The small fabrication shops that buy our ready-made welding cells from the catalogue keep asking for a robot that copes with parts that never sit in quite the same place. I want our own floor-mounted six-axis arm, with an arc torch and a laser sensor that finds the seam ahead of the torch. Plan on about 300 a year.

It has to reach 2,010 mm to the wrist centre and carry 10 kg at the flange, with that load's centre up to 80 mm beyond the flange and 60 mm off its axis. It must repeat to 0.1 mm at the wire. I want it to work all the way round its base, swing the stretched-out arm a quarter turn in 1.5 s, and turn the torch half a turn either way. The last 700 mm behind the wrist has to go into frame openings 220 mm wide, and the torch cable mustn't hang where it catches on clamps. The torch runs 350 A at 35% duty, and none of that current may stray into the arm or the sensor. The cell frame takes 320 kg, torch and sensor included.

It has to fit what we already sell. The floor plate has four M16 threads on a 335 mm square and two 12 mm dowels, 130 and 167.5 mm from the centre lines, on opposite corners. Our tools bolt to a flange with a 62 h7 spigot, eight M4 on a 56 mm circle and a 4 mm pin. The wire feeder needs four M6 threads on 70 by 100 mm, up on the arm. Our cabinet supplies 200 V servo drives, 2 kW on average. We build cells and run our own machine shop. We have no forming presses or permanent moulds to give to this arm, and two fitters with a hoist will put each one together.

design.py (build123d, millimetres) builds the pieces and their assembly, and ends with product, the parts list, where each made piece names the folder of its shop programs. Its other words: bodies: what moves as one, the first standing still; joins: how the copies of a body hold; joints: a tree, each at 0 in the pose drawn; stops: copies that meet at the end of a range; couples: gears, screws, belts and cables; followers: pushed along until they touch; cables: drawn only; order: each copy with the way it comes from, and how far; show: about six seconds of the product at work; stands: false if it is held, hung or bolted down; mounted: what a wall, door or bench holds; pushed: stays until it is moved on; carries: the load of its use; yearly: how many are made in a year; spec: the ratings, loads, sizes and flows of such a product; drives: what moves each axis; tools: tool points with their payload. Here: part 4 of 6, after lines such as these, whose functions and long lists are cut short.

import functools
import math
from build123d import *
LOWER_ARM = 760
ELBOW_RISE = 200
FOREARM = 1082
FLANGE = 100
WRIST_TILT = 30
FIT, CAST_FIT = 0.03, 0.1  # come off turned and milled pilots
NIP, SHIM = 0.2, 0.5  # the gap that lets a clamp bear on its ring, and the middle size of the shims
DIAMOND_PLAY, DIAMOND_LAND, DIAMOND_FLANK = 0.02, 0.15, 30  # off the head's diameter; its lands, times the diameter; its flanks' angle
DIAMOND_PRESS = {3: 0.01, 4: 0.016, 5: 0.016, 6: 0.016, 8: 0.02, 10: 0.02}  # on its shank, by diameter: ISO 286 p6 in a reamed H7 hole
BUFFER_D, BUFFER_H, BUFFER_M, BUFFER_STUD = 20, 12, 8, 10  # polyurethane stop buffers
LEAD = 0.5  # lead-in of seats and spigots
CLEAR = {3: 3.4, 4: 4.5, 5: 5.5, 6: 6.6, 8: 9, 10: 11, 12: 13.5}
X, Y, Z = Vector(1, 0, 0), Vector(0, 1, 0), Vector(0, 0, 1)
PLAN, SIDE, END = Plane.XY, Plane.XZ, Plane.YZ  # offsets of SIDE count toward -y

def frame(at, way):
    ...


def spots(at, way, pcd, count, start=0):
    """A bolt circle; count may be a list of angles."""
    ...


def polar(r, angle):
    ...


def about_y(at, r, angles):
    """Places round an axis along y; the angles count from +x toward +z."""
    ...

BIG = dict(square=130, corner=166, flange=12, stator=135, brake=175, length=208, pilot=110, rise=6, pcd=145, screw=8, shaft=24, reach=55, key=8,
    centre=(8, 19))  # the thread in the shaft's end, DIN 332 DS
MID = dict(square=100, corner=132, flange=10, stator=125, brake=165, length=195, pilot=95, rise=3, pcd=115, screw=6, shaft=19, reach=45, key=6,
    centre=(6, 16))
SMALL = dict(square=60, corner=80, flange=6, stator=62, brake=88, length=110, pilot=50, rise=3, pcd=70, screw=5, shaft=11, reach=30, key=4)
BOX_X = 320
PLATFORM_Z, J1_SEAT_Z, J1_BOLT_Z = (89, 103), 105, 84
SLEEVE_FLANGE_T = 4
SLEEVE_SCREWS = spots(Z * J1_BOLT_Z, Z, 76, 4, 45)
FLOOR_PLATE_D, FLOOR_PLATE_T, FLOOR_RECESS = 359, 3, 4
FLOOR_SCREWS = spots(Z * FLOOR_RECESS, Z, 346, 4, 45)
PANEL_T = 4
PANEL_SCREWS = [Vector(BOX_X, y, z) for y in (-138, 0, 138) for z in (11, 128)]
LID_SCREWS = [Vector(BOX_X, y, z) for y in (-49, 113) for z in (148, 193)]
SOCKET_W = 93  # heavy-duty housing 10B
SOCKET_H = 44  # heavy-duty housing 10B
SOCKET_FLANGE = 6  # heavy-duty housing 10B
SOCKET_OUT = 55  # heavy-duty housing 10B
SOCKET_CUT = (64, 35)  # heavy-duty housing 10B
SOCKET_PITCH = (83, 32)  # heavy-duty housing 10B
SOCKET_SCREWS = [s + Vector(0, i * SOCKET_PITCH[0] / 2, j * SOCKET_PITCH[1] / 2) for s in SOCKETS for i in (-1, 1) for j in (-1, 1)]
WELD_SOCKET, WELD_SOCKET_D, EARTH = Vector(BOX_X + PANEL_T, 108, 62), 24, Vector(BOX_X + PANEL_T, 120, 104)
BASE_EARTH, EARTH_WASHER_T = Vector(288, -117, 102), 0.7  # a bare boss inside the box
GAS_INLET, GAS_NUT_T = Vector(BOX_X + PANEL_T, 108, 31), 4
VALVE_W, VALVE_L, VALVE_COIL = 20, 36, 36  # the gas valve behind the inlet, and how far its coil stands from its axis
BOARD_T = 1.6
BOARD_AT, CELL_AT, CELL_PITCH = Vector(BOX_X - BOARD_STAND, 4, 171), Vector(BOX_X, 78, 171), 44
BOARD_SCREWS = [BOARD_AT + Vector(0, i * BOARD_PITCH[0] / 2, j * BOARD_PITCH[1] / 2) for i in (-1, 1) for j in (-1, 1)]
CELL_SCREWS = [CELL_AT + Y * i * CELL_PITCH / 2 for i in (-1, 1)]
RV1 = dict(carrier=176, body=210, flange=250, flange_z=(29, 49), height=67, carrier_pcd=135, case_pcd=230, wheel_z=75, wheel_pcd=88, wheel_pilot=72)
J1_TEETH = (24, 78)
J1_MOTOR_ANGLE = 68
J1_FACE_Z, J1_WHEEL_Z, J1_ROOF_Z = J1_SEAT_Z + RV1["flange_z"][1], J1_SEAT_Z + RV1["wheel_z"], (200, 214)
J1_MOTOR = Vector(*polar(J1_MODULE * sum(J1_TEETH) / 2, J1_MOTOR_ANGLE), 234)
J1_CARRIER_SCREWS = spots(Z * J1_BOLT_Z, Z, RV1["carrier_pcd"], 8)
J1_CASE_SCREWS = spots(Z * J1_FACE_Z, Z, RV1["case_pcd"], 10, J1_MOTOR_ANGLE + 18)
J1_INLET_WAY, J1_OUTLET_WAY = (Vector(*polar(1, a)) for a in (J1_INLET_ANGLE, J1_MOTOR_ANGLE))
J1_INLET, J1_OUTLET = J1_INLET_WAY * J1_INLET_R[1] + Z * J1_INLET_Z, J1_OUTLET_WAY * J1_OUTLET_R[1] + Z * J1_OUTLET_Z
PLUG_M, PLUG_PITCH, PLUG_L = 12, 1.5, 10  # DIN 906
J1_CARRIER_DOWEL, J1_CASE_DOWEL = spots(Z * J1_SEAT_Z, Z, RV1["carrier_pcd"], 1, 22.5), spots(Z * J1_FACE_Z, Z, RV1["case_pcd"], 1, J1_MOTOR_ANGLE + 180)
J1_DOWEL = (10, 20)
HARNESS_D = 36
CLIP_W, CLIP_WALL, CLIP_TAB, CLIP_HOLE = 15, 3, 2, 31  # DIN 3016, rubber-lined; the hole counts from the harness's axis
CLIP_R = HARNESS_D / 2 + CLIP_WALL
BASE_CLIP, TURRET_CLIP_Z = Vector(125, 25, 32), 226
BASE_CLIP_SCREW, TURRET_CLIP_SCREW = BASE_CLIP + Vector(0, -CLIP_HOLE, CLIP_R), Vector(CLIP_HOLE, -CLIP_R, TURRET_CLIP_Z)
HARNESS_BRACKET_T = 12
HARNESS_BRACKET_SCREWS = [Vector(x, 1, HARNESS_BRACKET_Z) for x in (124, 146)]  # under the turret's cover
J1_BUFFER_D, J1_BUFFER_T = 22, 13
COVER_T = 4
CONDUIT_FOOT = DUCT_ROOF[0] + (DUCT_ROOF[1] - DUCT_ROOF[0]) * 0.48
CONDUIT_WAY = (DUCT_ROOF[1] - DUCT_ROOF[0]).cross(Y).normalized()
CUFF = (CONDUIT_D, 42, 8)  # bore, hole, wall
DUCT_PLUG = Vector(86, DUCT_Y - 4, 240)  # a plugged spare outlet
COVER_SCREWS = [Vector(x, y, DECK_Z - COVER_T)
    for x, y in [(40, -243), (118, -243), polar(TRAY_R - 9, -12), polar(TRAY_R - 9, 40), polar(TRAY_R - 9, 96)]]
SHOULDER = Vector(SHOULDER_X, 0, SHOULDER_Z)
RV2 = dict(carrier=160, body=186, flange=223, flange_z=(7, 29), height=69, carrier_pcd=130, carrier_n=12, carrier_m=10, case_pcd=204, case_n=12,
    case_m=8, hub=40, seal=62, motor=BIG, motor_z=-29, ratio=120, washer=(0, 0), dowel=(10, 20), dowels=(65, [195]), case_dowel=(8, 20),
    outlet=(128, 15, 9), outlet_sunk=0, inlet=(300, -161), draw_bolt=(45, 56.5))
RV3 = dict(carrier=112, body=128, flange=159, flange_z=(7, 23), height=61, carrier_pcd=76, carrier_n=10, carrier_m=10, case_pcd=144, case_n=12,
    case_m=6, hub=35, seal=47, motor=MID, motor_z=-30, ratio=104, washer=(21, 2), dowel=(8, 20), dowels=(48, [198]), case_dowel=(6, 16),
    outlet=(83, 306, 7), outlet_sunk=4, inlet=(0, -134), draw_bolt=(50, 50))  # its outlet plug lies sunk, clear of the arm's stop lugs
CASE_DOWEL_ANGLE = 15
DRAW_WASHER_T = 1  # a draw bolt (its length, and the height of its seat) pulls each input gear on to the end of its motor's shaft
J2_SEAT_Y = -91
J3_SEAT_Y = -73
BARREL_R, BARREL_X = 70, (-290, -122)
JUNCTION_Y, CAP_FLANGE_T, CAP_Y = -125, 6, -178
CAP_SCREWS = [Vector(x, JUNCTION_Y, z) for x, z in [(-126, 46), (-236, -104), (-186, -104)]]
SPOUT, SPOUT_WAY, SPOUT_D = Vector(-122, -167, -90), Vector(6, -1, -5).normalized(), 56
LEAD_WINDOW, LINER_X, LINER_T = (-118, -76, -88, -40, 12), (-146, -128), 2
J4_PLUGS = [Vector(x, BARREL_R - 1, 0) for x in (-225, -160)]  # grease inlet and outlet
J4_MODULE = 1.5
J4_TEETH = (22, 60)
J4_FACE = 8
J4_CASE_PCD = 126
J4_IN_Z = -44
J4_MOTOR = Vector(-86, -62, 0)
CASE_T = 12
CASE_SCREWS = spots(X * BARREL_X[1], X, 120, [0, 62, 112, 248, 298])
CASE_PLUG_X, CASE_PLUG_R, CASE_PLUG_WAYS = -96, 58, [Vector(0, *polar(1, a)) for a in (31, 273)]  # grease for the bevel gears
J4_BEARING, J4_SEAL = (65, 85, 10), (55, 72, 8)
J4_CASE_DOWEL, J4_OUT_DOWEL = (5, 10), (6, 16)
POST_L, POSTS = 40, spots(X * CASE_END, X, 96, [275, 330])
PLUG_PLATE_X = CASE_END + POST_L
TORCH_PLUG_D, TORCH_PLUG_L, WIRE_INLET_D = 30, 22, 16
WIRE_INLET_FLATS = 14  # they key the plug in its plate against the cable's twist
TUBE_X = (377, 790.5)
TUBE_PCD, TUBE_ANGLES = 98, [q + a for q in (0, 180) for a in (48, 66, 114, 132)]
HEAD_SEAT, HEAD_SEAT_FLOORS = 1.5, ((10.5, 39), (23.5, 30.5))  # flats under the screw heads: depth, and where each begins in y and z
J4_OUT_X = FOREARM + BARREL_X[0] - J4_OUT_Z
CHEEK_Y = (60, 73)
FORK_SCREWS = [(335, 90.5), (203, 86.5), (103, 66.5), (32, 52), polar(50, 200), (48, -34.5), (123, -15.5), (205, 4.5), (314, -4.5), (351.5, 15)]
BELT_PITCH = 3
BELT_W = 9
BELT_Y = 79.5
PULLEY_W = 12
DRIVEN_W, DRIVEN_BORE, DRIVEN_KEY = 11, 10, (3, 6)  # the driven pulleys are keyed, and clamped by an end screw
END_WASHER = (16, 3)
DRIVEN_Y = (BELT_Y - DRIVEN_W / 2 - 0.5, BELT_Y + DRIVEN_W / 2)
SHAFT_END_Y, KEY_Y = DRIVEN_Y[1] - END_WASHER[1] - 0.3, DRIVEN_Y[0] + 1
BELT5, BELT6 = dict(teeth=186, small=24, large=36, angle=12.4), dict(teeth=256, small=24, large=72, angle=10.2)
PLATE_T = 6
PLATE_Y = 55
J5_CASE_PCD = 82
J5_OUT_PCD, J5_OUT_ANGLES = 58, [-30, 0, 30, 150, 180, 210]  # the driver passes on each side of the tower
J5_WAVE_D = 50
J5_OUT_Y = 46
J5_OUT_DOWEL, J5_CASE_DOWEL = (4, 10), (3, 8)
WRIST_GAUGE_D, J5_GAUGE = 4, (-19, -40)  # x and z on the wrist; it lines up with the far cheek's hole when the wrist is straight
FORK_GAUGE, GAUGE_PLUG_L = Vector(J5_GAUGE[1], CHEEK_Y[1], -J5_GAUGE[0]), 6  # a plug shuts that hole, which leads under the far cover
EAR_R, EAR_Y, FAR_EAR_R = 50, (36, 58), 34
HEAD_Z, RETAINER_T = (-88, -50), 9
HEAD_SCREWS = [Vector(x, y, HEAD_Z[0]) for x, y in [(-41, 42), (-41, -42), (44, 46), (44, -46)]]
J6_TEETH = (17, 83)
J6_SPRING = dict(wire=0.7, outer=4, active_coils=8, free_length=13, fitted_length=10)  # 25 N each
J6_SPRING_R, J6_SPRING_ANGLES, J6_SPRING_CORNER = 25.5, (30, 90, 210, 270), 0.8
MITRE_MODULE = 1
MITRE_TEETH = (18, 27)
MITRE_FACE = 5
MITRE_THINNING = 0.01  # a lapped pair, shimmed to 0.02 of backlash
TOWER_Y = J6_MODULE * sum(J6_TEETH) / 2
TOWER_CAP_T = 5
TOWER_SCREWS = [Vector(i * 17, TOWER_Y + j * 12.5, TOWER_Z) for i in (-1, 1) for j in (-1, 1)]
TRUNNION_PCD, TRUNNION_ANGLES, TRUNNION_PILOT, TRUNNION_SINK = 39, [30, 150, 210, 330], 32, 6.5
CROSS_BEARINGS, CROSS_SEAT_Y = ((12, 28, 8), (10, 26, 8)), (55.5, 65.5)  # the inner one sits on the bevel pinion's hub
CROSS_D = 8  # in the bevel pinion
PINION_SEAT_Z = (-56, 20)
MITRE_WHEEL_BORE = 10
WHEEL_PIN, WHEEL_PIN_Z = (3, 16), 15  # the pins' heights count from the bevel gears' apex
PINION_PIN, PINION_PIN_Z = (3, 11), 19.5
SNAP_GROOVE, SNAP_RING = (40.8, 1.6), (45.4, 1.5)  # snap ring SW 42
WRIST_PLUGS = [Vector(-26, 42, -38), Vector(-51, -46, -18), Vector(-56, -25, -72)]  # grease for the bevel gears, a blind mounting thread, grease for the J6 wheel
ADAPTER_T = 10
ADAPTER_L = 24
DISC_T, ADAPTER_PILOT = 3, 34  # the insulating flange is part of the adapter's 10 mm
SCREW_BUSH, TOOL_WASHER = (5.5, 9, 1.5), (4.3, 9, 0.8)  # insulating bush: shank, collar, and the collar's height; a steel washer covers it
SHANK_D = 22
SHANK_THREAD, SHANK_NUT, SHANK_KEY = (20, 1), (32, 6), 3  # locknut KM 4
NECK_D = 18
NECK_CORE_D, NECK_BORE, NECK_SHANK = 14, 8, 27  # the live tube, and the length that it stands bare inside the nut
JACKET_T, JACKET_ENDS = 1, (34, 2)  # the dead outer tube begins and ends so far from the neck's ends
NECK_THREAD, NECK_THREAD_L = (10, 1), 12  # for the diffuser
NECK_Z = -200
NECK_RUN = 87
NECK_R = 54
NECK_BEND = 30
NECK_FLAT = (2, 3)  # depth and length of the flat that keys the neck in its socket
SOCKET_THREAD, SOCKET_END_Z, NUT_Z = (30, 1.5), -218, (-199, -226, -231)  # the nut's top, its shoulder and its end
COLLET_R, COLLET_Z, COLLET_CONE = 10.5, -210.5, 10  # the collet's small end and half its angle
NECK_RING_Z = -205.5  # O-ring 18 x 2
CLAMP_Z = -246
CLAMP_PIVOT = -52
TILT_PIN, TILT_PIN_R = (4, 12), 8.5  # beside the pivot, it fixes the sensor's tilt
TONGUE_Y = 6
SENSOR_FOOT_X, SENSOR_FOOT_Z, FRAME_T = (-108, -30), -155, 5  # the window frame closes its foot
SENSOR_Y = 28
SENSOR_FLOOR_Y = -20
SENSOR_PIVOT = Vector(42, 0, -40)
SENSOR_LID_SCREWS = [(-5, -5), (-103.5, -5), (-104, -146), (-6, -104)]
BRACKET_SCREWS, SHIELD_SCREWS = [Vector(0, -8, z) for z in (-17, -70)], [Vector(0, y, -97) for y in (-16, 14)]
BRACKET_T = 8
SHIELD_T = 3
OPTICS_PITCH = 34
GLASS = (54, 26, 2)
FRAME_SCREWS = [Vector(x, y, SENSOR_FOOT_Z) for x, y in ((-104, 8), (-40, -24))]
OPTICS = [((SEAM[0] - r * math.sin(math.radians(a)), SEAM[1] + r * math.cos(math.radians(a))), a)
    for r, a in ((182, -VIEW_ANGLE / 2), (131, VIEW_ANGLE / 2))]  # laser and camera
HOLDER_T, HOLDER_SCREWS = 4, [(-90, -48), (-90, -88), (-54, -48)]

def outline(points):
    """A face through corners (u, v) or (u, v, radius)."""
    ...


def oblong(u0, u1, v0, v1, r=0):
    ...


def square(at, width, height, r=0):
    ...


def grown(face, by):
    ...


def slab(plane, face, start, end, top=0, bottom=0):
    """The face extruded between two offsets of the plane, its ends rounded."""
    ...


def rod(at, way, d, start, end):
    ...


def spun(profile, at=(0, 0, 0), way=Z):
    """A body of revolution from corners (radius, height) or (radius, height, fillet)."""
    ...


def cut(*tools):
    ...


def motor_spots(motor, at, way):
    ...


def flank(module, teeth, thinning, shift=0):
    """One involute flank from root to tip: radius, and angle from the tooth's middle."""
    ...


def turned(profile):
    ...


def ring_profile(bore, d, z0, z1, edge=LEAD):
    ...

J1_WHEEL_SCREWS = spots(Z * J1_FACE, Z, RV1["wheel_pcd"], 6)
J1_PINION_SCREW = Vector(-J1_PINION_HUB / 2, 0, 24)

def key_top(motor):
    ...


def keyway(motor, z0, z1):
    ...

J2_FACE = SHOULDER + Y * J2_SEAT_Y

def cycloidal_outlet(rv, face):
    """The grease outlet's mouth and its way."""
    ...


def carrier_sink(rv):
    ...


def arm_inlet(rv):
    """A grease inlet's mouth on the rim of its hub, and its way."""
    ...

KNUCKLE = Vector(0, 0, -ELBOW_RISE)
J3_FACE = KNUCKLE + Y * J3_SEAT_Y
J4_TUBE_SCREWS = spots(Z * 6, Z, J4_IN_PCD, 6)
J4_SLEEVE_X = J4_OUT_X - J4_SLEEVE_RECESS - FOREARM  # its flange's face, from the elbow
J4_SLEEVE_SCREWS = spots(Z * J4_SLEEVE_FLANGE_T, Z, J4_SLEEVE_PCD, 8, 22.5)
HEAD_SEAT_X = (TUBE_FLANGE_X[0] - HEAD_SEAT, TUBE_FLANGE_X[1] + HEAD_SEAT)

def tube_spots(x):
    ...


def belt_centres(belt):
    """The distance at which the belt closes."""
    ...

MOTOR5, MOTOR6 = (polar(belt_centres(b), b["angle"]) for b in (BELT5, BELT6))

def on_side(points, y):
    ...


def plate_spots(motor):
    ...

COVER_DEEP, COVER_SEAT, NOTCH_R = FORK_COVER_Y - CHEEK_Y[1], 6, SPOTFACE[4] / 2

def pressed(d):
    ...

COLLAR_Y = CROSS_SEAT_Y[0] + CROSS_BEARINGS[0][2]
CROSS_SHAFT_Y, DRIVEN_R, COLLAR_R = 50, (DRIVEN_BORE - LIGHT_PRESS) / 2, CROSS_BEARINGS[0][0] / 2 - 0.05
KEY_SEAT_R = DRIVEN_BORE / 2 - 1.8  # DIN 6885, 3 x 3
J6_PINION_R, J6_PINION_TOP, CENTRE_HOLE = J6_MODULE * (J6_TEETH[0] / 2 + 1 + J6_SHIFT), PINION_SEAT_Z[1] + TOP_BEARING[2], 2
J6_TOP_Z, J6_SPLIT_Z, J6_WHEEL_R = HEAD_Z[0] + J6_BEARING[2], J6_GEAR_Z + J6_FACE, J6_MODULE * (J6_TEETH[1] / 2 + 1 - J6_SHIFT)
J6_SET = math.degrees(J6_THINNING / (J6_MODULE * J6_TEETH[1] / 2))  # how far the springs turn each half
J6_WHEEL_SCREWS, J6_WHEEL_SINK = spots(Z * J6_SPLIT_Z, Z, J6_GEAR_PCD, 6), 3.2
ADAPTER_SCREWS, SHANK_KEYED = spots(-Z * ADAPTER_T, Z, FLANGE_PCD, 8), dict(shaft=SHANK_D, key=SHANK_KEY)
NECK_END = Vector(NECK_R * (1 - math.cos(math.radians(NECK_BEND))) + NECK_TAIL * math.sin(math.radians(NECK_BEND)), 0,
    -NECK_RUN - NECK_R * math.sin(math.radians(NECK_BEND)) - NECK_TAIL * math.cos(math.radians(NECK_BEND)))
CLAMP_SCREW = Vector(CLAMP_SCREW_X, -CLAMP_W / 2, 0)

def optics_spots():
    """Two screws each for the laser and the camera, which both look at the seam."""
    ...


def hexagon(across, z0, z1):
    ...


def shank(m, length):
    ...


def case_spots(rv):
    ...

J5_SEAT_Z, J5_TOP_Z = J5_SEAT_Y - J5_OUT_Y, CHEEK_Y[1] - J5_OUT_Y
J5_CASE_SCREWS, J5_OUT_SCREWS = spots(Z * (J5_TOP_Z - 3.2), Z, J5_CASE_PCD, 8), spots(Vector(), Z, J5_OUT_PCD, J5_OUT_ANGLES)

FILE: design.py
def make_j5_wave_generator():
    shoulder, end, key = DRIVEN_Y[0] - J5_OUT_Y, SHAFT_END_Y - J5_OUT_Y, KEY_Y - J5_OUT_Y
    with BuildPart() as generator:
        add(spun([(0, 6.1), (J5_WAVE_D / 2, 6.1), (J5_WAVE_D / 2, J5_TOP_Z - 2.6), (7, J5_TOP_Z - 2.6), (7, shoulder), (DRIVEN_R, shoulder),
            (DRIVEN_R, end - LEAD), (DRIVEN_R - LEAD, end), (0, end)]))
        add(Pos(0, 0, key) * make_key())
        cut(rod(Z * end, -Z, 4, 0, 8.5))
    return generator.part


def make_key():
    width, length = DRIVEN_KEY
    with BuildPart() as key:
        with BuildSketch(END.offset(KEY_SEAT_R)):
            with Locations((0, length / 2)):
                SlotOverall(length, width - 0.01, rotation=90)
        extrude(amount=width)
    return key.part


def make_end_washer():
    d, t = END_WASHER
    return turned([(CLEAR[4] / 2, -t), (d / 2, -t), (d / 2, 0), (4.5, 0), (CLEAR[4] / 2, CLEAR[4] / 2 - 4.5)])


def make_washer(bore, d, t):
    return turned([(bore / 2, 0), (d / 2, 0), (d / 2, t), (bore / 2, t)])


def make_shim(bore, d):
    return make_washer(bore + 0.1, d - 0.1, SHIM)


def inner_ring_d(size):
    return size[0] + (size[1] - size[0]) * (0.33 if size[1] < 60 else 0.47)


def make_ring(size, outer):
    """The inner or the outer ring of a bearing, its seals with the outer."""
    bore, d, width = size
    split = inner_ring_d(size)
    if outer:
        land = (bore + 0.7 * (d - bore)) / 2
        return turned([(split / 2 + 0.2, 0.3), (land, 0.3), (land, 0), (d / 2 - 0.3, 0), (d / 2, 0.3), (d / 2, width - 0.3), (d / 2 - 0.3, width),
            (land, width), (land, width - 0.3), (split / 2 + 0.2, width - 0.3)])
    return turned(ring_profile(bore, split, 0, width, 0.2))


def make_seal(bore, d, width):
    r, h = bore / 2, (d - bore) / 2
    w = min(width, 1.2 * h)
    case = [(0.93, 0), (1, 0.1), (1, 0.9), (0.93, 1), (0.76, 1), (0.72, 0.95), (0.72, 0.28)]
    lip = [(0.3, 0.28), (0.25, 0.42), (0.36, 0.6), (0.36, 0.88), (0.23, 0.95), (0, 0.72), (0.205, 0.28), (0.22, 0)]
    return turned([(r + a * h, b * width) for a, b in case] + [(r + a * w, b * width) for a, b in lip])


def make_bevel_gear(module, teeth, mate, face, thinning, bore, hub, screw=(0, 0, ()), keyed=None, pin=None):
    """Apex at the origin, a tooth on +x; hub lists (diameter, end), screw is the set screws' (size, height, angles), pin a cross hole's (height, angle)."""
    cone = math.atan2(teeth, mate)
    length = module * math.hypot(teeth, mate) / 2
    along, up, toe = Vector(math.sin(cone), 0, math.cos(cone)), Vector(math.cos(cone), 0, -math.sin(cone)), 1 - face / length
    virtual = teeth / math.cos(cone)
    side = [(r * math.cos(a) - module * virtual / 2, r * math.sin(a)) for r, a in flank(module, virtual, thinning)][-5:]
    side = [(-1.5 * module, side[0][1]), *side]
    heel = [along * length + up * h + Y * s * w for s, run in ((1, side), (-1, side[::-1])) for h, w in run]
    tooth = Solid.make_loft([Wire.make_polygon([p * (k * 0.995 + 0.004 * (k < 1) + 0.003) for p in heel]) for k in (1, toe)], ruled=True)
    root, under = along * length - up * 1.25 * module, along * length - up * 2.4 * module
    steps = [p for (d, end), start in zip(hub, [under.Z] + [e for _, e in hub]) for p in ((d / 2, start), (d / 2, end))]
    with BuildPart() as gear:
        add(spun([(bore / 2, toe * root.Z), (toe * root.X, toe * root.Z), (root.X, root.Z), (under.X, under.Z), *steps,
            (bore / 2, hub[-1][1])] if toe * root.X > bore / 2 else
                 [(bore / 2, root.Z * bore / 2 / root.X), (root.X, root.Z), (under.X, under.Z), *steps, (bore / 2, hub[-1][1])]))
        add([Rot(0, 0, 360 * k / teeth) * tooth for k in range(teeth)])
        cut(rod((0, 0, 0), Z, bore, 0, 80), *[rod(Z * screw[1], Vector(*polar(1, a)), screw[0], 0, hub[0][0]) for a in screw[2]])
        if keyed:
            cut(keyway(keyed, 0, 80))
        if pin:
            cut(rod(Z * pin[0], Vector(*polar(1, pin[1])), WHEEL_PIN[0], -hub[0][0], hub[0][0]))
    return gear.part


J4_WHEEL = dict(module=J4_MODULE, teeth=J4_TEETH[1], mate=J4_TEETH[0], face=J4_FACE, thinning=0.06, bore=J4_BEARING[0], hub=[(80, 39.5), (70, 40.5)],
    screw=(5, 29, (90, 210)))
J4_PINION = dict(module=J4_MODULE, teeth=J4_TEETH[0], mate=J4_TEETH[1], face=J4_FACE, thinning=0.06, bore=SMALL["shaft"], hub=[(24, 57)], screw=(4, 52, (180,)),
    keyed=SMALL)
BELT_LAND, BELT_BACK, BELT_TOOTH = 0.4, 0.8, [(0.4, 1.1), (0.85, 0)]  # HTD 3M
MOTOR_PULLEY_SCREW_Z, MOTOR_PULLEY_HUB = -11, 21


def pulley_r(teeth):
    return teeth * BELT_PITCH / (2 * math.pi) - BELT_LAND - 0.02


def make_pulley(teeth, on_motor=False):
    """The belt's middle at z = 0, a groove on +x; only the motor's pulley has flanges, so the belt slides on to the other."""
    r, w, half = pulley_r(teeth), (PULLEY_W if on_motor else DRIVEN_W) / 2, math.degrees(1 / pulley_r(teeth))
    rim = [polar(r - depth, 360 * k / teeth + u * half) for k in range(teeth) for u, depth in ((-1.05, 0), (-0.65, 1.25), (0.65, 1.25), (1.05, 0))]
    with BuildPart() as pulley:
        add(slab(PLAN, outline(rim), -w, w))
        if on_motor:
            add([rod((0, 0, 0), Z, 2 * r + 4, -w, 1 - w), rod((0, 0, 0), Z, 2 * r + 4, w - 1, w), rod((0, 0, 0), Z, MOTOR_PULLEY_HUB, -16, -w)])
            cut(rod((0, 0, 0), Z, SMALL["shaft"], -20, 20), rod(Z * MOTOR_PULLEY_SCREW_Z, -X, 4, 0, 50), keyway(SMALL, -20, 20))
        else:
            add(rod((0, 0, 0), Z, 15, DRIVEN_Y[0] - BELT_Y, -w))
            cut(rod((0, 0, 0), Z, DRIVEN_BORE, -20, 20), rod(Z * w, -Z, END_WASHER[0] + 0.4, 0, END_WASHER[1]),
                keyway(dict(shaft=DRIVEN_BORE + 0.2, key=DRIVEN_KEY[0]), -20, 20))
    return pulley.part


def belt_geometry(belt):
    r1, r2 = (belt[k] * BELT_PITCH / (2 * math.pi) for k in ("large", "small"))
    c = belt_centres(belt)
    a = math.asin((r1 - r2) / c)
    return r1, r2, c, a, c * math.cos(a)


def belt_point(belt, s, h):
    """s along the loop, clockwise from the top of the large pulley, h outside the pitch line."""
    r1, r2, c, a, run = belt_geometry(belt)
    wrap = r2 * (math.pi - 2 * a)
    if s < run:
        return (r1 + h) * math.sin(a) + s * math.cos(a), (r1 + h) * math.cos(a) - s * math.sin(a)
    if s < run + wrap:
        return c + (r2 + h) * math.sin(a + (s - run) / r2), (r2 + h) * math.cos(a + (s - run) / r2)
    if s < 2 * run + wrap:
        return c + (r2 + h) * math.sin(a) - (s - run - wrap) * math.cos(a), -(r2 + h) * math.cos(a) - (s - run - wrap) * math.sin(a)
    t = math.pi - a + (s - 2 * run - wrap) / r1
    return (r1 + h) * math.sin(t), (r1 + h) * math.cos(t)


def make_belt(belt):
    r1, r2, c, a, run = belt_geometry(belt)
    teeth = [belt_point(belt, (k + 0.5) * BELT_PITCH + s * u, -BELT_LAND - depth) for k in range(belt["teeth"])
        for s, half in ((-1, BELT_TOOTH[::-1]), (1, BELT_TOOTH)) for u, depth in half]
    p, q = belt_point(belt, 0, BELT_BACK), belt_point(belt, run, BELT_BACK)
    with BuildPart() as loop:
        with BuildLine() as back:
            Line(p, q)
            ThreePointArc(q, (c + r2 + BELT_BACK, 0), (q[0], -q[1]))
            Line((q[0], -q[1]), (p[0], -p[1]))
            ThreePointArc((p[0], -p[1]), (-r1 - BELT_BACK, 0), p)
        add(slab(PLAN, Face(back.wire(), [Wire.make_polygon(teeth)]), -BELT_W / 2, BELT_W / 2))
    return loop.part


def make_heavy_socket():
    with BuildPart() as socket:
        add([slab(PLAN, square((0, 0), SOCKET_W, SOCKET_H, 3), 0, SOCKET_FLANGE),
            slab(PLAN, square((0, 0), 73, SOCKET_H, 4), SOCKET_FLANGE, SOCKET_OUT, top=2),
            slab(PLAN, square((0, 0), SOCKET_CUT[0] - 1, SOCKET_CUT[1] - 1, 3), -18, 0)])
        cut(slab(PLAN, square((0, 0), 66, 36, 2), SOCKET_OUT - 14, SOCKET_OUT))
        cut(*[rod((i * SOCKET_PITCH[0] / 2, j * SOCKET_PITCH[1] / 2, 0), Z, CLEAR[4], 0, SOCKET_FLANGE) for i in (-1, 1) for j in (-1, 1)])
    return socket.part


def make_weld_socket():
    return turned([(0, -24), (WELD_SOCKET_D / 2, -24), (WELD_SOCKET_D / 2, 0), (17, 0), (17, 14), (15, 18), (6.5, 18), (6.5, -6), (0, -6)])


def make_grommet(bore, hole, wall):
    """Its rim lies on z = 0, and its barb catches behind the wall."""
    r, groove = bore / 2, hole / 2
    barb = [(r, -wall - 3), (groove - 1, -wall - 3), (groove + 1, -wall), (groove, -wall)]
    return turned([*barb, (groove, 0), (groove + 2, 0), (groove + 2, 2.5, 1), (r, 2.5, 1)])


def make_gauge_plug():
    r = WRIST_GAUGE_D / 2
    return turned([(0, -GAUGE_PLUG_L), (r - LEAD, -GAUGE_PLUG_L), (r + 0.05, 1 - GAUGE_PLUG_L), (r + 0.05, 0), (r + 1, 0), (r + 1, 1.5), (0, 1.5)])


def make_edge_guard():
    with BuildPart() as guard:
        add(slab(END, oblong(*LEAD_WINDOW), *LINER_X))
        cut(slab(END, grown(oblong(*LEAD_WINDOW), -LINER_T), *LINER_X))
    return guard.part


def make_o_ring(bore, cord):
    with BuildPart() as ring:
        Torus((bore + cord) / 2, cord / 2)
    return ring.part


def make_nut(across, thread, height):
    with BuildPart() as nut:
        add(hexagon(across, 0, height))
        Hole(thread / 2)
    return nut.part


TERMINAL_T, TERMINAL_L = 1.7, 18  # its palm, and the reach from the stud


def make_earth_terminal():
    with BuildPart() as terminal:
        add([rod((0, 0, 0), Z, 10, 0, TERMINAL_T), slab(PLAN, oblong(-10, 0, -2.5, 2.5), 0, TERMINAL_T), rod((0, 0, 2.8), -X, 5.5, 8, TERMINAL_L)])
        cut(rod((0, 0, 0), Z, 6.4, 0, TERMINAL_T), rod((0, 0, 2.8), -X, 3.8, 10.5, TERMINAL_L))
    return terminal.part


def make_gas_inlet():
    with BuildPart() as inlet:
        add([hexagon(14, 0, 5), rod((0, 0, 0), Z, 11, 5, 14), rod((0, 0, 0), Z, 12, -18, 0)])
        cut(rod((0, 0, 0), Z, 4, -18, 14), rod((0, 0, 0), Z, 6, 1, 14), rod((0, 0, 0), Z, 6, -18, -5))
    return inlet.part


def make_gas_valve():
    """It screws on to the inlet; the hose pushes into its other end."""
    with BuildPart() as valve:
        add([slab(PLAN, square((0, 0), VALVE_W, VALVE_W, 2), 0, VALVE_L), rod(Z * VALVE_L / 2, -X, VALVE_W - 1, 0, VALVE_COIL)])
        add(slab(PLAN, oblong(2 - VALVE_COIL, 14 - VALVE_COIL, -5, 5, 2), VALVE_L / 2, VALVE_L))
        cut(rod((0, 0, 0), Z, 12, 0, 12), rod((0, 0, 0), Z, 3, 0, VALVE_L), rod(Z * VALVE_L, -Z, 6, 0, 10))
    return valve.part


def make_harness_clip():
    """Round the z axis; its tab lies on y = -CLIP_R."""
    with BuildPart() as clip:
        with BuildSketch(PLAN.offset(-CLIP_W / 2)):
            Circle(CLIP_R)
            add(oblong(0, CLIP_HOLE + CLIP_W / 2, -CLIP_R, CLIP_TAB - CLIP_R))
            Circle(HARNESS_D / 2, mode=Mode.SUBTRACT)
        extrude(amount=CLIP_W)
        cut(rod((CLIP_HOLE, -CLIP_R, 0), Y, 6.4, 0, CLIP_TAB))
    return clip.part


def make_snap_ring():
    with BuildPart() as ring:
        add(make_washer(SNAP_GROOVE[0], *SNAP_RING))
        cut(slab(PLAN, oblong(0, SNAP_RING[0], -2, 2), 0, SNAP_RING[1]))
    return ring.part


def make_standoff(m, length, stud):
    with BuildPart() as standoff:
        add([hexagon({3: 5.5, 5: 8}[m], 0, length), rod((0, 0, 0), Z, m, -stud, 0)])
        cut(rod(Z * length, -Z, m, 0, 2 * m))
    return standoff.part


def make_buffer_pad():
    return turned([(0, 0), (J1_BUFFER_D / 2, 0), (J1_BUFFER_D / 2, J1_BUFFER_T), (0, J1_BUFFER_T)])


def make_buffer():
    return turned([*shank(BUFFER_M, BUFFER_STUD), (BUFFER_M / 2, 0), (BUFFER_D / 2, 0), (BUFFER_D / 2, BUFFER_H, 2), (0, BUFFER_H)])


def make_torch_plug():
    """The wire enters on its axis; the current's terminal, the gas nipple and the collision switch's contacts are at the side."""
    r, inlet = TORCH_PLUG_D / 2, WIRE_INLET_D / 2
    with BuildPart() as body:
        add(spun([(2, -TORCH_PLUG_L), (r - 2, -TORCH_PLUG_L), (r, 2 - TORCH_PLUG_L), (r, 0), (inlet, 0), (inlet, 12), (inlet - 1, 13), (5, 13), (5, 2), (2, -1)]))
        cut(*[slab(PLAN, oblong(s * WIRE_INLET_FLATS / 2, s * r, -r, r), 0, 13) for s in (-1, 1)])
    return body.part


def make_cell_pack():
    with BuildPart() as pack:
        add([slab(PLAN, square((0, 0), CELL_PITCH + 8, 12, 3), 0, 3), slab(PLAN, square((0, 0), 34, 30, 3), 0, 18, top=2)])
        cut(*[rod((s * CELL_PITCH / 2, 0, 0), Z, CLEAR[3], 0, 3) for s in (-1, 1)])
    return pack.part


# The locknut draws the shank's shoulder against the adapter with 12 kN (40 N m): the joint stays shut to 70 N m of bending, and its friction holds 45 N m.
MOUNT_NUT_Z = 3 - FLANGE
MOUNT_TOP, MOUNT_THREAD_Z, MOUNT_END = MOUNT_NUT_Z + SHANK_NUT[1] + 2, MOUNT_NUT_Z - 2, NUT_Z[0] + 1
# The insulator is moulded between the body and the live socket, and locks both by a collar
MOUNT_LINING = [(7.5, MOUNT_TOP), (7.5, -158), (14, -158), (14, -172), (7.5, -172), (7.5, -186), (16, -186), (16, MOUNT_END)]
MOUNT_CORE = [(6.3, MOUNT_TOP), (6.3, -161), (11, -161), (11, -169), (6.3, -169), (6.3, -189), (13, -189), (13, MOUNT_END)]


def cone_r(z):
    return COLLET_R + (COLLET_Z - z) * math.tan(math.radians(COLLET_CONE))


def make_torch_mount():
    thread, r = SHANK_THREAD[0] / 2, (SHANK_D - FIT) / 2
    with BuildPart() as mount:
        add(spun([(thread - LEAD, MOUNT_TOP), (thread, MOUNT_TOP - LEAD), (thread, MOUNT_THREAD_Z), (r - LEAD, MOUNT_THREAD_Z), (r, MOUNT_THREAD_Z - LEAD),
            (r, -FLANGE - ADAPTER_L), (13, -FLANGE - ADAPTER_L), (13, -132), (10.5, -136), (10.5, -148), (19, -150), (22, -155), (22, -193), (18, -195),
            (18, MOUNT_END), *MOUNT_LINING[::-1]]))
        cut(*[slab(frame((0, 0, 0), Z).rotated((0, 0, a)), oblong(18.5, 30, -20, 20), -196, -149) for a in (0, 90, 180, 270)])
        add(slab(PLAN, oblong(r - 1, key_top(SHANK_KEYED), 0.01 - SHANK_KEY / 2, SHANK_KEY / 2 - 0.01), 3 - FLANGE - ADAPTER_L, MOUNT_THREAD_Z - 4))  # key
    return mount.part


def make_mount_nut():
    d, height = SHANK_NUT
    with BuildPart() as nut:
        with BuildSketch():
            Circle(d / 2)
            Circle(SHANK_THREAD[0] / 2, mode=Mode.SUBTRACT)
            with PolarLocations(d / 2, 4):
                Rectangle(4, 4, mode=Mode.SUBTRACT)
        extrude(amount=height)
    return nut.part


def make_mount_insulator():
    return turned(MOUNT_LINING + MOUNT_CORE[::-1])


def make_mount_socket():
    """Carries current, gas and liner through the mount; its cone closes the collet on the neck."""
    thread, bore, groove = SOCKET_THREAD[0] / 2, NECK_D / 2 + 0.05, NECK_D / 2 + 1.6
    with BuildPart() as socket:
        add(spun([(4, MOUNT_TOP), *MOUNT_CORE, (13, NUT_Z[0]), (thread, NUT_Z[0]), (thread, -209), (13, -209), (13, SOCKET_END_Z),
            (cone_r(SOCKET_END_Z), SOCKET_END_Z), (cone_r(-209), -209), (bore, -208.5), (bore, NECK_RING_Z - 1.35), (groove, NECK_RING_Z - 1.35),
            (groove, NECK_RING_Z + 1.35), (bore, NECK_RING_Z + 1.35), (bore, NECK_Z), (4, NECK_Z)]))
        add(slab(PLAN, oblong(NECK_D / 2 - NECK_FLAT[0] + 0.03, 10, -7, 7), NECK_Z - NECK_FLAT[1] + 0.3, NECK_Z + 1))  # key
    return socket.part


def make_neck_collet():
    with BuildPart() as collet:
        add(spun([(NECK_D / 2, COLLET_Z), (COLLET_R, COLLET_Z), (cone_r(-220), -220), (cone_r(-220), NUT_Z[1]), (NECK_D / 2, NUT_Z[1])]))
        cut(slab(PLAN, oblong(0, 20, -0.5, 0.5), NUT_Z[1], COLLET_Z))
    return collet.part


def make_neck_nut():
    thread, bore = SOCKET_THREAD[0] / 2, NECK_D / 2 + 0.2
    return turned([(thread, NUT_Z[0]), (20, NUT_Z[0]), (21, NUT_Z[0] - 1), (21, -210), (16, -215), (16, -227), (13, NUT_Z[2]), (bore, NUT_Z[2]),
        (bore, NUT_Z[1]), (13.3, NUT_Z[1]), (13.3, -211), (thread, -211)])


def make_screw_bush():
    shank_d, collar, height = SCREW_BUSH
    length = ADAPTER_T - DISC_T - 0.2
    return turned([(2.1, -length), (shank_d / 2, -length), (shank_d / 2, 0), (collar / 2, 0), (collar / 2, height), (2.1, height)])


def make_contact_tip():
    return turned([(0.65, -20), (2, -20), (4, -14), (4, 0), (3, 0), (3, 7), (0.65, 7)])


NECK_OUT = Vector(math.sin(math.radians(NECK_BEND)), 0, -math.cos(math.radians(NECK_BEND)))


def along_neck(d, bore, start, short=0):
    """A tube from so far below the neck's top to so far short of its end."""
    end = NECK_END - NECK_OUT * short
    with BuildPart() as tube:
        with BuildLine(Plane.XZ):
            straight = Line((0, -start), (0, -NECK_RUN))
            bend = JernArc(straight @ 1, (0, -1), NECK_R, NECK_BEND)
            Line(bend @ 1, (end.X, end.Z))
        with BuildSketch(PLAN.offset(-start)):
            Circle(d / 2)
            Circle(bore / 2, mode=Mode.SUBTRACT)
        sweep()
    return tube.part


def make_torch_neck():
    """The live copper tube of the neck; its three layers are bent together."""
    with BuildPart() as neck:
        add([along_neck(NECK_CORE_D, NECK_BORE, NECK_SHANK), Pos(0, 0, -NECK_SHANK) * make_washer(NECK_BORE, NECK_D, NECK_SHANK)])
        cut(slab(END, oblong(-16, 16, -NECK_FLAT[1], 14), NECK_D / 2 - NECK_FLAT[0], NECK_D))  # key flat
        cut(rod(NECK_END, -NECK_OUT, NECK_THREAD[0], 0, NECK_THREAD_L + 2), rod(NECK_END, -NECK_OUT, NECK_THREAD[0] + 0.4, 0, 2))
    return neck.part


def make_neck_insulation():
    """Its collars run under the nut and up to the nozzle's insulator, so no live metal shows."""
    with BuildPart() as sleeve:
        add(along_neck(NECK_D - 2 * JACKET_T, NECK_CORE_D, JACKET_ENDS[0], JACKET_ENDS[1]))
        add(Pos(0, 0, -JACKET_ENDS[0]) * make_washer(NECK_CORE_D, NECK_D, JACKET_ENDS[0] - NECK_SHANK))
        add(at(NECK_END, -NECK_OUT) * make_washer(NECK_CORE_D, NECK_D, JACKET_ENDS[1]))
    return sleeve.part


def make_neck_jacket():
    return along_neck(NECK_D, NECK_D - 2 * JACKET_T, *JACKET_ENDS)


@functools.cache
def make_pin(d, length):
    return turned([(0, 0), (0.4 * d, 0), (d / 2, 0.1 * d), (d / 2, length - 0.1 * d), (0.4 * d, length), (0, length)])


@functools.cache
def make_diamond_pin(d, length):
    """The round half is pressed in; the head is relieved to two lands, on +y and -y."""
    r, tight, land, neck = (d - DIAMOND_PLAY) / 2, (d + DIAMOND_PRESS[d]) / 2, DIAMOND_LAND * d / 2, length / 2 - LEAD
    waist = land + r * math.tan(math.radians(DIAMOND_FLANK))
    tip = waist / math.tan(math.radians(DIAMOND_FLANK))
    with BuildPart() as pin:
        add(spun([(0, 0), (0.4 * d, 0), (tight, 0.1 * d), (tight, neck), (r, neck), (r, length - 0.1 * d), (0.4 * d, length), (0, length)]))
        with BuildSketch(PLAN.offset(neck)):
            Circle(d)
            Polygon((waist, 0), (0, tip), (-waist, 0), (0, -tip), align=None, mode=Mode.SUBTRACT)
        extrude(amount=length - neck, mode=Mode.SUBTRACT)
    return pin.part


def make_lever():
    with BuildPart() as lever:
        add(spun([*shank(6, 28), (3, 0), (6.5, 0), (6.5, 6), (9, 9), (9, 24, 2), (0, 24)]))
        add(slab(PLAN, oblong(-5, 30, -6, 6, 4), 10, 24, top=2))
    return lever.part


def make_sensor_socket():
    with BuildPart() as socket:
        add([spun([(0, -9), (6, -9), (6, 0), (7, 1), (7, 16), (4.5, 16), (4.5, 6), (0, 6)]), hexagon(17, 0, 4)])
    return socket.part


def make_sensor_plug():
    return turned([(0, 6), (4.5, 6), (4.5, 18), (3.3, 34), (0, 34)])


def make_air_fitting():
    with BuildPart() as fitting:
        add([spun([(2.5, -5), (2.5, 0), (5, 0), (5, 24), (7, 25), (7, 38), (5, 41), (3, 41), (3, 24), (1.2, 24), (1.2, -5)]),
            hexagon(12, 0, 8) - rod((0, 0, 0), Z, 2.4, 0, 8)])
    return fitting.part


def make_optic(width):
    """Camera or line laser on its foot; it looks along -y."""
    with BuildPart() as module:
        add([slab(PLAN, square((0, 0), 10, OPTICS_PITCH + 8, 2), 0, 3), slab(PLAN, square((0, 0), width, OPTICS_PITCH - 8, 2), 0, 17 + width / 2)])
        cut(rod((0, 4 - OPTICS_PITCH / 2, 17), Y, width - 5, 0, 3), *[rod((0, s * OPTICS_PITCH / 2, 0), Z, CLEAR[3], 0, 3) for s in (-1, 1)])
    return module.part


def make_window(thickness):
    with BuildPart() as window:
        add(slab(PLAN, square((0, 0), *GLASS[:2], 4.5), 0, thickness))
    return window.part


# ================================================================ where things stand
def at(point, way=Z, turn=0):
    return frame(point, way).location * Rot(0, 0, turn)


def mesh_angle(teeth, line):
    """Turns a pinion into mesh with a wheel whose tooth stands on +x."""
    return line + 180 + (0.5 - (-line * teeth[1] / 360) % 1) * 360 / teeth[0]


FLIP = Rot(180, 0, 0)
ELBOW_AT = SHOULDER + Z * (LOWER_ARM + ELBOW_RISE)
WRIST_AT = ELBOW_AT - X * FOREARM
ARM, ELBOW, FOREARM_AT = Pos(SHOULDER), Pos(ELBOW_AT), Pos(WRIST_AT)
WRIST = Location(WRIST_AT, (0, WRIST_TILT, 0))
TOOL_UP = WRIST.z_axis.direction
PANEL, J1_AT = at((BOX_X, 0, 0), X), Pos(0, 0, J1_SEAT_Z)
J1_PINION_AT = Pos(J1_MOTOR - Z * BIG["reach"]) * Rot(0, 0, mesh_angle(J1_TEETH, J1_MOTOR_ANGLE))
J2_AT, J3_AT = at(SHOULDER + Y * J2_SEAT_Y, -Y), at(ELBOW_AT + KNUCKLE + Y * J3_SEAT_Y, -Y)
J4_AT, J4_APEX = ELBOW * at(X * BARREL_X[0], -X), X * J4_MOTOR.X

J4_TUBE_AT = J4_AT * Pos(0, 0, J4_IN_Z) * FLIP
J4_WHEEL_AT = ELBOW * at(J4_APEX, -X)
J4_PINION_AT = ELBOW * at(J4_APEX, -Y, 180 / J4_TEETH[0])
J5_AT = FOREARM_AT * at(-Y * J5_OUT_Y, -Y)
J5_OUT_AT = WRIST * at(-Y * J5_OUT_Y, -Y)
TRUNNION_AT, TOWER_AT = WRIST * at((0, 0, 0), Y), WRIST * Pos(0, TOWER_Y, 0)
MITRE_WHEEL_AT, MITRE_PINION_AT = TOWER_AT * Rot(0, 0, 90), TOWER_AT * at((0, 0, 0), Y)
ADAPTER_AT, CLAMP_AT = WRIST * Pos(0, 0, -FLANGE), WRIST * Pos(0, 0, CLAMP_Z)
NOZZLE_AT = WRIST * Pos(NECK_END + Z * NECK_Z) * Rot(0, -NECK_BEND, 0)
SENSOR_AT = Pos((CLAMP_AT * Pos(CLAMP_PIVOT, 0, 0)).position - SENSOR_PIVOT)
HOLDER_AT = SENSOR_AT * at(Y * (SENSOR_FLOOR_Y + HOLDER_T), -Y)
OPTICS_AT = [HOLDER_AT * Pos(*p, 0) * Rot(0, 0, a) * Rot(0, 180, 0) for p, a in OPTICS]


def belt_places(belt, side):
    """Belt, large pulley and motor pulley, with their grooves under the belt's teeth."""
    r1, r2, c, a, run = belt_geometry(belt)
    place, out = FOREARM_AT * at(Y * side * BELT_Y, -Y, belt["angle"]), FLIP if side > 0 else Pos()
    first = (math.ceil(run / BELT_PITCH) + 0.5) * BELT_PITCH - run
    return place, place * Rot(0, 0, 90 - math.degrees(a) + 180 / belt["large"]) * out, place * Pos(c, 0, 0) * Rot(0, 0,
        90 - math.degrees(a + first / r2)) * out


def turn_between(place, other):
    """How far the other is turned about their common axis."""
    way = (place.inverse() * other).x_axis.direction
    return math.degrees(math.atan2(way.Y, way.X))


BELT5_AT, BELT6_AT = belt_places(BELT5, -1), belt_places(BELT6, 1)
J6_PINION_AT, CROSS_SHAFT_AT = TOWER_AT * Rot(0, 0, mesh_angle(J6_TEETH, 90)), BELT6_AT[1] * Pos(0, 0, -BELT_Y)
MITRE = dict(module=MITRE_MODULE, face=MITRE_FACE, thinning=MITRE_THINNING)
MITRE_WHEEL = dict(MITRE, teeth=MITRE_TEETH[1], mate=MITRE_TEETH[0], bore=MITRE_WHEEL_BORE, hub=[(18, PINION_SEAT_Z[1] - 1), (12, PINION_SEAT_Z[1])],
    pin=(WHEEL_PIN_Z, turn_between(MITRE_WHEEL_AT, J6_PINION_AT)))
MITRE_PINION = dict(MITRE, teeth=MITRE_TEETH[0], mate=MITRE_TEETH[1], bore=CROSS_D,
    hub=[(15, CROSS_SEAT_Y[0] - TOWER_Y), (2 * pressed(CROSS_BEARINGS[0][0]), COLLAR_Y - TOWER_Y)],
    pin=(PINION_PIN_Z, turn_between(MITRE_PINION_AT, CROSS_SHAFT_AT)))
CROSS_PINS_AT = [place * at((-pin[1] / 2, 0, z), X)
    for place, pin, z in ((J6_PINION_AT, WHEEL_PIN, WHEEL_PIN_Z), (CROSS_SHAFT_AT, PINION_PIN, TOWER_Y + PINION_PIN_Z))]
PULLEY_ENDS = [place[1] * Pos(0, 0, DRIVEN_W / 2) for place in (BELT5_AT, BELT6_AT)]
J4_SLEEVE_AT, PLUG_PLATE_AT = ELBOW * at(X * J4_SLEEVE_X, X), ELBOW * at(X * PLUG_PLATE_X, X)
J6_WHEEL_AT, J6_RING_AT = (WRIST * Rot(0, 0, s * J6_SET) for s in (1, -1))
J6_SPRINGS_AT = [WRIST * Rot(0, 0, a) * at((J6_SPRING_R, -J6_SPRING["fitted_length"] / 2, J6_SPLIT_Z), Y) for a in J6_SPRING_ANGLES]
CLIPS_AT = [Plane(BASE_CLIP, x_dir=-Y, z_dir=X).location, Pos(0, 0, TURRET_CLIP_Z)]
VALVE_AT = at(GAS_INLET - X * (PANEL_T + GAS_NUT_T), -X)
EARTHS_AT = [at(EARTH - X * PANEL_T, -X), at(BASE_EARTH, X, 90)]
CUFFS_AT = [at(CONDUIT_FOOT, CONDUIT_WAY), ELBOW * at(SPOUT + SPOUT_WAY * CUFF[2], SPOUT_WAY)]
MOTORS = {  # size, place of the housing, place of the rotor
    "J1": (BIG, at(J1_MOTOR, -Z, 90), J1_PINION_AT * Pos(0, 0, BIG["reach"]) * FLIP),
    "J2": (BIG, J2_AT * Pos(0, 0, RV2["motor_z"]), J2_AT * Pos(0, 0, RV2["motor_z"])),
    "J3": (MID, J3_AT * Pos(0, 0, RV3["motor_z"]) * Rot(0, 0, -90), J3_AT * Pos(0, 0, RV3["motor_z"])),
    "J4": (SMALL, ELBOW * at(J4_MOTOR, Y, 180), J4_PINION_AT * Pos(0, 0, -J4_MOTOR.Y) * FLIP),
    "J5": (SMALL, FOREARM_AT * at((MOTOR5[0], -PLATE_Y, MOTOR5[1]), -Y), BELT5_AT[2] * Pos(0, 0, PLATE_Y - BELT_Y)),
    "J6": (SMALL, FOREARM_AT * at((MOTOR6[0], PLATE_Y, MOTOR6[1]), Y, 180), BELT6_AT[2] * Pos(0, 0, PLATE_Y - BELT_Y)),
}


def places(place, points, way, lift=0):
    return [place * at(p + way * lift, way) for p in points]


def beside_pilot(place, points, way, centre=Vector()):
    """Places whose x points away from the pilot's axis, which runs through centre."""
    return [place * Plane(p, x_dir=way.cross(p - centre).cross(way), z_dir=way).location for p in points]


def motor_screws(axis):
    m, place, _ = MOTORS[axis]
    return places(place, motor_spots(m, Vector(), Z), -Z, m["flange"])


def carrier_bolts(rv, place, lift=0):
    return places(place, spots(Z * (rv["motor_z"] + carrier_sink(rv)), Z, rv["carrier_pcd"], rv["carrier_n"]), -Z, lift)


def draw_bolt(rv, place, body):
    return CAP, rv["motor"]["centre"][0], rv["draw_bolt"][0], body, [place * Pos(0, 0, rv["draw_bolt"][1] + DRAW_WASHER_T)]


def plugged(place, point, way):
    return [place * at(point - way * 0.5, way)]


def gear_screws(gear, place, length):
    return [place * at(Vector(*polar(gear["bore"] / 2 + length, a), gear["screw"][1]), Vector(*polar(1, a))) for a in gear["screw"][2]]


HERE = Pos()
CAP = "ISO4762"
SUNK = "ISO10642"
HEX = "ISO4017"
SET = "ISO4026"
PLUG = "DIN906"
# Socket screws are class 12.9; all screws are set in medium thread-locker, and plugs in thread sealant.
SCREWS = {  # standard, size, length, body, places
    "Plate screw": (CAP, 5, 10, "base", places(HERE, PANEL_SCREWS, X, PANEL_T)),
    "Lid screw": (CAP, 5, 10, "base", places(HERE, LID_SCREWS, X, PANEL_T)),
    "Socket screw": (CAP, 4, 10, "base", places(HERE, SOCKET_SCREWS, X, SOCKET_FLANGE)),
    "Earth screw": (CAP, 6, 12, "base", places(HERE, [EARTH], X)),
    "Base earth screw": (CAP, 6, 12, "base", places(HERE, [BASE_EARTH], X, EARTH_WASHER_T + TERMINAL_T)),
    "Sleeve screw": (CAP, 5, 12, "base", places(HERE, SLEEVE_SCREWS, -Z, SLEEVE_FLANGE_T)),
    "Floor screw": (SUNK, 4, 10, "base", places(HERE, FLOOR_SCREWS, -Z, FLOOR_PLATE_T)),
    "Board screw": (CAP, 3, 6, "base", places(HERE, BOARD_SCREWS, -X, BOARD_T)),
    "Cell screw": (CAP, 3, 6, "base", places(HERE, CELL_SCREWS, -X, 3)),
    "J1 carrier bolt": (CAP, 12, 40, "base", places(HERE, J1_CARRIER_SCREWS, -Z)),
    "J1 case bolt": (CAP, 10, 35, "turret", places(HERE, J1_CASE_SCREWS, -Z, RV1["flange_z"][1] - RV1["flange_z"][0])),
    "J1 wheel screw": (CAP, 6, 16, "J1 wheel", places(Pos(0, 0, J1_WHEEL_Z), J1_WHEEL_SCREWS, Z, -5)),
    "J1 pinion set screw": (SET, 6, 8, "J1 rotor", places(J1_PINION_AT, [J1_PINION_SCREW], -X)),
    "J1 motor screw": (CAP, 8, 25, "turret", motor_screws("J1")),
    "Turret cover screw": (SUNK, 4, 12, "turret", places(HERE, COVER_SCREWS, Z, COVER_T)),
    "Duct plug": (HEX, 10, 12, "turret", places(HERE, [DUCT_PLUG], -Y)),
    "J1 grease inlet": (PLUG, PLUG_M, PLUG_L, "base", plugged(HERE, J1_INLET, J1_INLET_WAY)),
    "J1 grease plug": (PLUG, PLUG_M, PLUG_L, "turret", plugged(HERE, J1_OUTLET, J1_OUTLET_WAY)),
    "Base clip screw": (CAP, 6, 12, "base", places(HERE, [BASE_CLIP_SCREW], -Z, CLIP_TAB)),
    "Turret clip screw": (CAP, 6, 12, "turret", places(HERE, [TURRET_CLIP_SCREW], Y, CLIP_TAB)),
    "Harness bracket screw": (CAP, 6, 25, "turret", places(HERE, HARNESS_BRACKET_SCREWS, Z, HARNESS_BRACKET_T)),
    "J2 draw bolt": draw_bolt(RV2, J2_AT, "J2 rotor"),
    "J3 draw bolt": draw_bolt(RV3, J3_AT, "J3 rotor"),
    "J2 case bolt": (CAP, 8, 30, "lower arm", places(J2_AT, case_spots(RV2), -Z)),
    "J2 carrier bolt": (CAP, 10, 35, "turret", carrier_bolts(RV2, J2_AT)),
    "J2 motor screw": (CAP, 8, 25, "turret", motor_screws("J2")),
    "J2 grease outlet": (PLUG, PLUG_M, PLUG_L, "turret", plugged(HERE, *cycloidal_outlet(RV2, J2_FACE))),
    "Arm grease inlet": (PLUG, PLUG_M, PLUG_L, "lower arm", plugged(ARM, *arm_inlet(RV2)) + plugged(ARM, *arm_inlet(RV3))),
    "J3 grease outlet": (PLUG, PLUG_M, PLUG_L, "elbow", plugged(ELBOW, *cycloidal_outlet(RV3, J3_FACE))),
    "J3 case bolt": (CAP, 6, 20, "lower arm", places(J3_AT, case_spots(RV3), -Z)),
    "J3 carrier bolt": (CAP, 10, 30, "elbow", carrier_bolts(RV3, J3_AT, RV3["washer"][1])),
    "J3 motor screw": (CAP, 6, 20, "elbow", motor_screws("J3")),
    "Elbow cap screw": (CAP, 5, 16, "elbow", places(ELBOW, CAP_SCREWS, -Y, CAP_FLANGE_T + 1)),
    "J4 grease plug": (PLUG, PLUG_M, PLUG_L, "elbow", places(ELBOW, J4_PLUGS, Y)),
    "J4 case screw": (CAP, 5, 14, "elbow", places(J4_AT, spots(Z * 4, Z, J4_CASE_PCD, 8, 22.5), Z)),
    "J4 input screw": (CAP, 4, 14, "J4 input", places(J4_TUBE_AT, J4_TUBE_SCREWS, Z)),
    "J4 wheel set screw": (SET, 5, 6, "J4 input", gear_screws(J4_WHEEL, J4_WHEEL_AT, 6)),
    "J4 pinion set screw": (SET, 4, 5, "J4 rotor", gear_screws(J4_PINION, J4_PINION_AT, 5)),
    "Gear case screw": (CAP, 5, 20, "elbow", places(ELBOW, CASE_SCREWS, X, CASE_T)),
    "J4 motor screw": (CAP, 5, 12, "elbow", motor_screws("J4")),
    "Gear case plug": (PLUG, PLUG_M, PLUG_L, "elbow", [ELBOW * at(X * CASE_PLUG_X + way * CASE_PLUG_R, way) for way in CASE_PLUG_WAYS]),
    "Plug plate screw": (CAP, 5, 12, "elbow", places(ELBOW, POSTS, X, POST_L + PANEL_T)),
    "J4 sleeve screw": (SUNK, 5, 16, "forearm", places(J4_SLEEVE_AT, J4_SLEEVE_SCREWS, Z)),
    "J4 output screw": (CAP, 6, 30, "forearm", places(FOREARM_AT, tube_spots(HEAD_SEAT_X[1]), -X)),
    "Fork screw": (CAP, 6, 30, "forearm", places(FOREARM_AT, tube_spots(HEAD_SEAT_X[0]), X)),
    "J5 motor screw": (CAP, 5, 12, "forearm", motor_screws("J5")),
    "J6 motor screw": (CAP, 5, 12, "forearm", motor_screws("J6")),
    "J5 plate screw": (CAP, 4, 12, "forearm", places(FOREARM_AT, on_side(plate_spots(MOTOR5), -PLATE_Y), -Y, PLATE_T)),
    "J6 plate screw": (CAP, 4, 12, "forearm", places(FOREARM_AT, on_side(plate_spots(MOTOR6), PLATE_Y), Y, PLATE_T)),
    "J5 motor pulley set screw": (SET, 4, 5, "J5 rotor", places(BELT5_AT[2], [Vector(-SMALL["shaft"] / 2, 0, MOTOR_PULLEY_SCREW_Z)], -X, 5)),
    "J6 motor pulley set screw": (SET, 4, 5, "J6 rotor", places(BELT6_AT[2], [Vector(-SMALL["shaft"] / 2, 0, MOTOR_PULLEY_SCREW_Z)], -X, 5)),
    "J5 pulley screw": (SUNK, 4, 10, "J5 input", PULLEY_ENDS[:1]),
    "J6 pulley screw": (SUNK, 4, 10, "J6 cross shaft", PULLEY_ENDS[1:]),
    "Near cover screw": (CAP, 4, 12, "forearm", places(FOREARM_AT, on_side(FORK_SCREWS, -CHEEK_Y[1]), -Y, COVER_SEAT)),
    "Far cover screw": (CAP, 4, 12, "forearm", places(FOREARM_AT, on_side(FORK_SCREWS, CHEEK_Y[1]), Y, COVER_SEAT)),
    "J5 case screw": (CAP, 3, 8, "forearm", places(J5_AT, J5_CASE_SCREWS, Z)),
    "J5 output screw": (CAP, 4, 16, "wrist", places(J5_OUT_AT, J5_OUT_SCREWS, -Z, J5_OUT_Y - EAR_Y[0] - HEAD_SEAT)),
    "Trunnion screw": (CAP, 4, 16, "wrist", places(TRUNNION_AT, spots(Z * (CHEEK_Y[1] - TRUNNION_SINK), Z, TRUNNION_PCD, TRUNNION_ANGLES), Z)),
    "Tower cap screw": (CAP, 3, 10, "wrist", places(WRIST, TOWER_SCREWS, Z, TOWER_CAP_T - 2)),
    "Retainer screw": (CAP, 5, 12, "wrist", places(WRIST, HEAD_SCREWS, -Z, RETAINER_T - 5)),
    "Grease plug": (HEX, 6, 8, "wrist", places(WRIST, WRIST_PLUGS, -X)),
    "J6 wheel screw": (CAP, 3, 14, "flange", places(WRIST, J6_WHEEL_SCREWS, Z, -J6_WHEEL_SINK)),
    # The tool screws are tightened to 1.2 N m only: 1.5 kN each, 38 MPa on the bushes' collars, and 50 N m of friction in all.
    "Tool screw": (CAP, 4, 20, "flange", places(ADAPTER_AT, ADAPTER_SCREWS, -Z, SCREW_BUSH[2] + TOOL_WASHER[2])),
    "Clamp screw": (CAP, 5, 25, "flange", places(CLAMP_AT, [CLAMP_SCREW], -Y, -6)),
    "Bracket screw": (CAP, 5, 14, "flange", places(SENSOR_AT, BRACKET_SCREWS, X, BRACKET_T)),
    "Shield screw": (CAP, 3, 8, "flange", places(SENSOR_AT, SHIELD_SCREWS, X, SHIELD_T)),
    "Sensor lid screw": (CAP, 3, 8, "flange", places(SENSOR_AT, on_side(SENSOR_LID_SCREWS, SENSOR_Y), Y)),
    "Holder screw": (CAP, 3, 8, "flange", places(SENSOR_AT, on_side(HOLDER_SCREWS, SENSOR_FLOOR_Y), Y, HOLDER_T)),
    "Optics screw": (CAP, 3, 6, "flange", places(SENSOR_AT, on_side(optics_spots(), SENSOR_FLOOR_Y), Y, HOLDER_T + 3)),
    "Frame screw": (CAP, 3, 10, "flange", places(SENSOR_AT, FRAME_SCREWS, -Z, FRAME_T)),
}
DOWEL_PINS = {  # size, the piece that it is pressed into, body, places of its middle
    "J1 carrier dowel": (J1_DOWEL, "Base", "base", beside_pilot(HERE, J1_CARRIER_DOWEL, Z)),
    "J1 case dowel": (J1_DOWEL, "Turret", "turret", beside_pilot(HERE, J1_CASE_DOWEL, -Z)),
    "J2 carrier dowel": (RV2["dowel"], "Turret", "turret", beside_pilot(HERE, about_y(J2_FACE, *RV2["dowels"]), -Y, J2_FACE)),
    "J2 case dowel": (RV2["case_dowel"], "Lower arm", "lower arm", beside_pilot(J2_AT, spots(Z * RV2["flange_z"][1], Z, RV2["case_pcd"], 1, CASE_DOWEL_ANGLE), -Z)),
    "J3 case dowel": (RV3["case_dowel"], "Lower arm", "lower arm", beside_pilot(J3_AT, spots(Z * RV3["flange_z"][1], Z, RV3["case_pcd"], 1, CASE_DOWEL_ANGLE), -Z)),
    "J3 carrier dowel": (RV3["dowel"], "Elbow housing", "elbow", beside_pilot(ELBOW, about_y(J3_FACE, *RV3["dowels"]), -Y, J3_FACE)),
    "J4 case dowel": (J4_CASE_DOWEL, "Elbow housing", "elbow", beside_pilot(J4_AT, [X * J4_CASE_PCD / 2], Z)),
    "J4 output dowel": (J4_OUT_DOWEL, "Forearm tube", "forearm", beside_pilot(FOREARM_AT, [Vector(J4_OUT_X, TUBE_PCD / 2, 0)], X)),
    "Fork dowel": (J4_OUT_DOWEL, "Forearm tube", "forearm", beside_pilot(FOREARM_AT, [Vector(TUBE_X[0], TUBE_PCD / 2, 0)], -X)),
    "J5 case dowel": (J5_CASE_DOWEL, "Fork", "forearm", beside_pilot(J5_AT, spots(Z * J5_SEAT_Z, Z, J5_CASE_PCD, 1, 22.5), Z)),
    "J5 output dowel": (J5_OUT_DOWEL, "Wrist body", "wrist", beside_pilot(J5_OUT_AT, spots(Vector(), Z, J5_OUT_PCD, 1, 270), Z)),
    "Tilt pin": (TILT_PIN, "Sensor bracket", "flange", places(SENSOR_AT, [SENSOR_PIVOT + Vector(-TILT_PIN_R, TONGUE_Y, 0)], Y)),
}
ROUND_PINS = ["Tilt pin"]  # the others stand beside a pilot, and are diamond pins
SHIMS = {  # bore and outside, body, place; each is picked by its thickness, to set the bevel gears' mesh and to take up the end float
    "Lower pinion shim": ((20, 28), "wrist", TOWER_AT * Pos(0, 0, PINION_SEAT_Z[0] - SHIM)),
    "Upper pinion shim": ((16, 22), "wrist", TOWER_AT * Pos(0, 0, J6_PINION_TOP)),
    "Mesh shim": ((20, 28), "wrist", TRUNNION_AT * Pos(0, 0, COLLAR_Y)),
    "Preload shim": ((10, 16), "J6 cross shaft", CROSS_SHAFT_AT * Pos(0, 0, CROSS_SEAT_Y[1] - SHIM)),
}
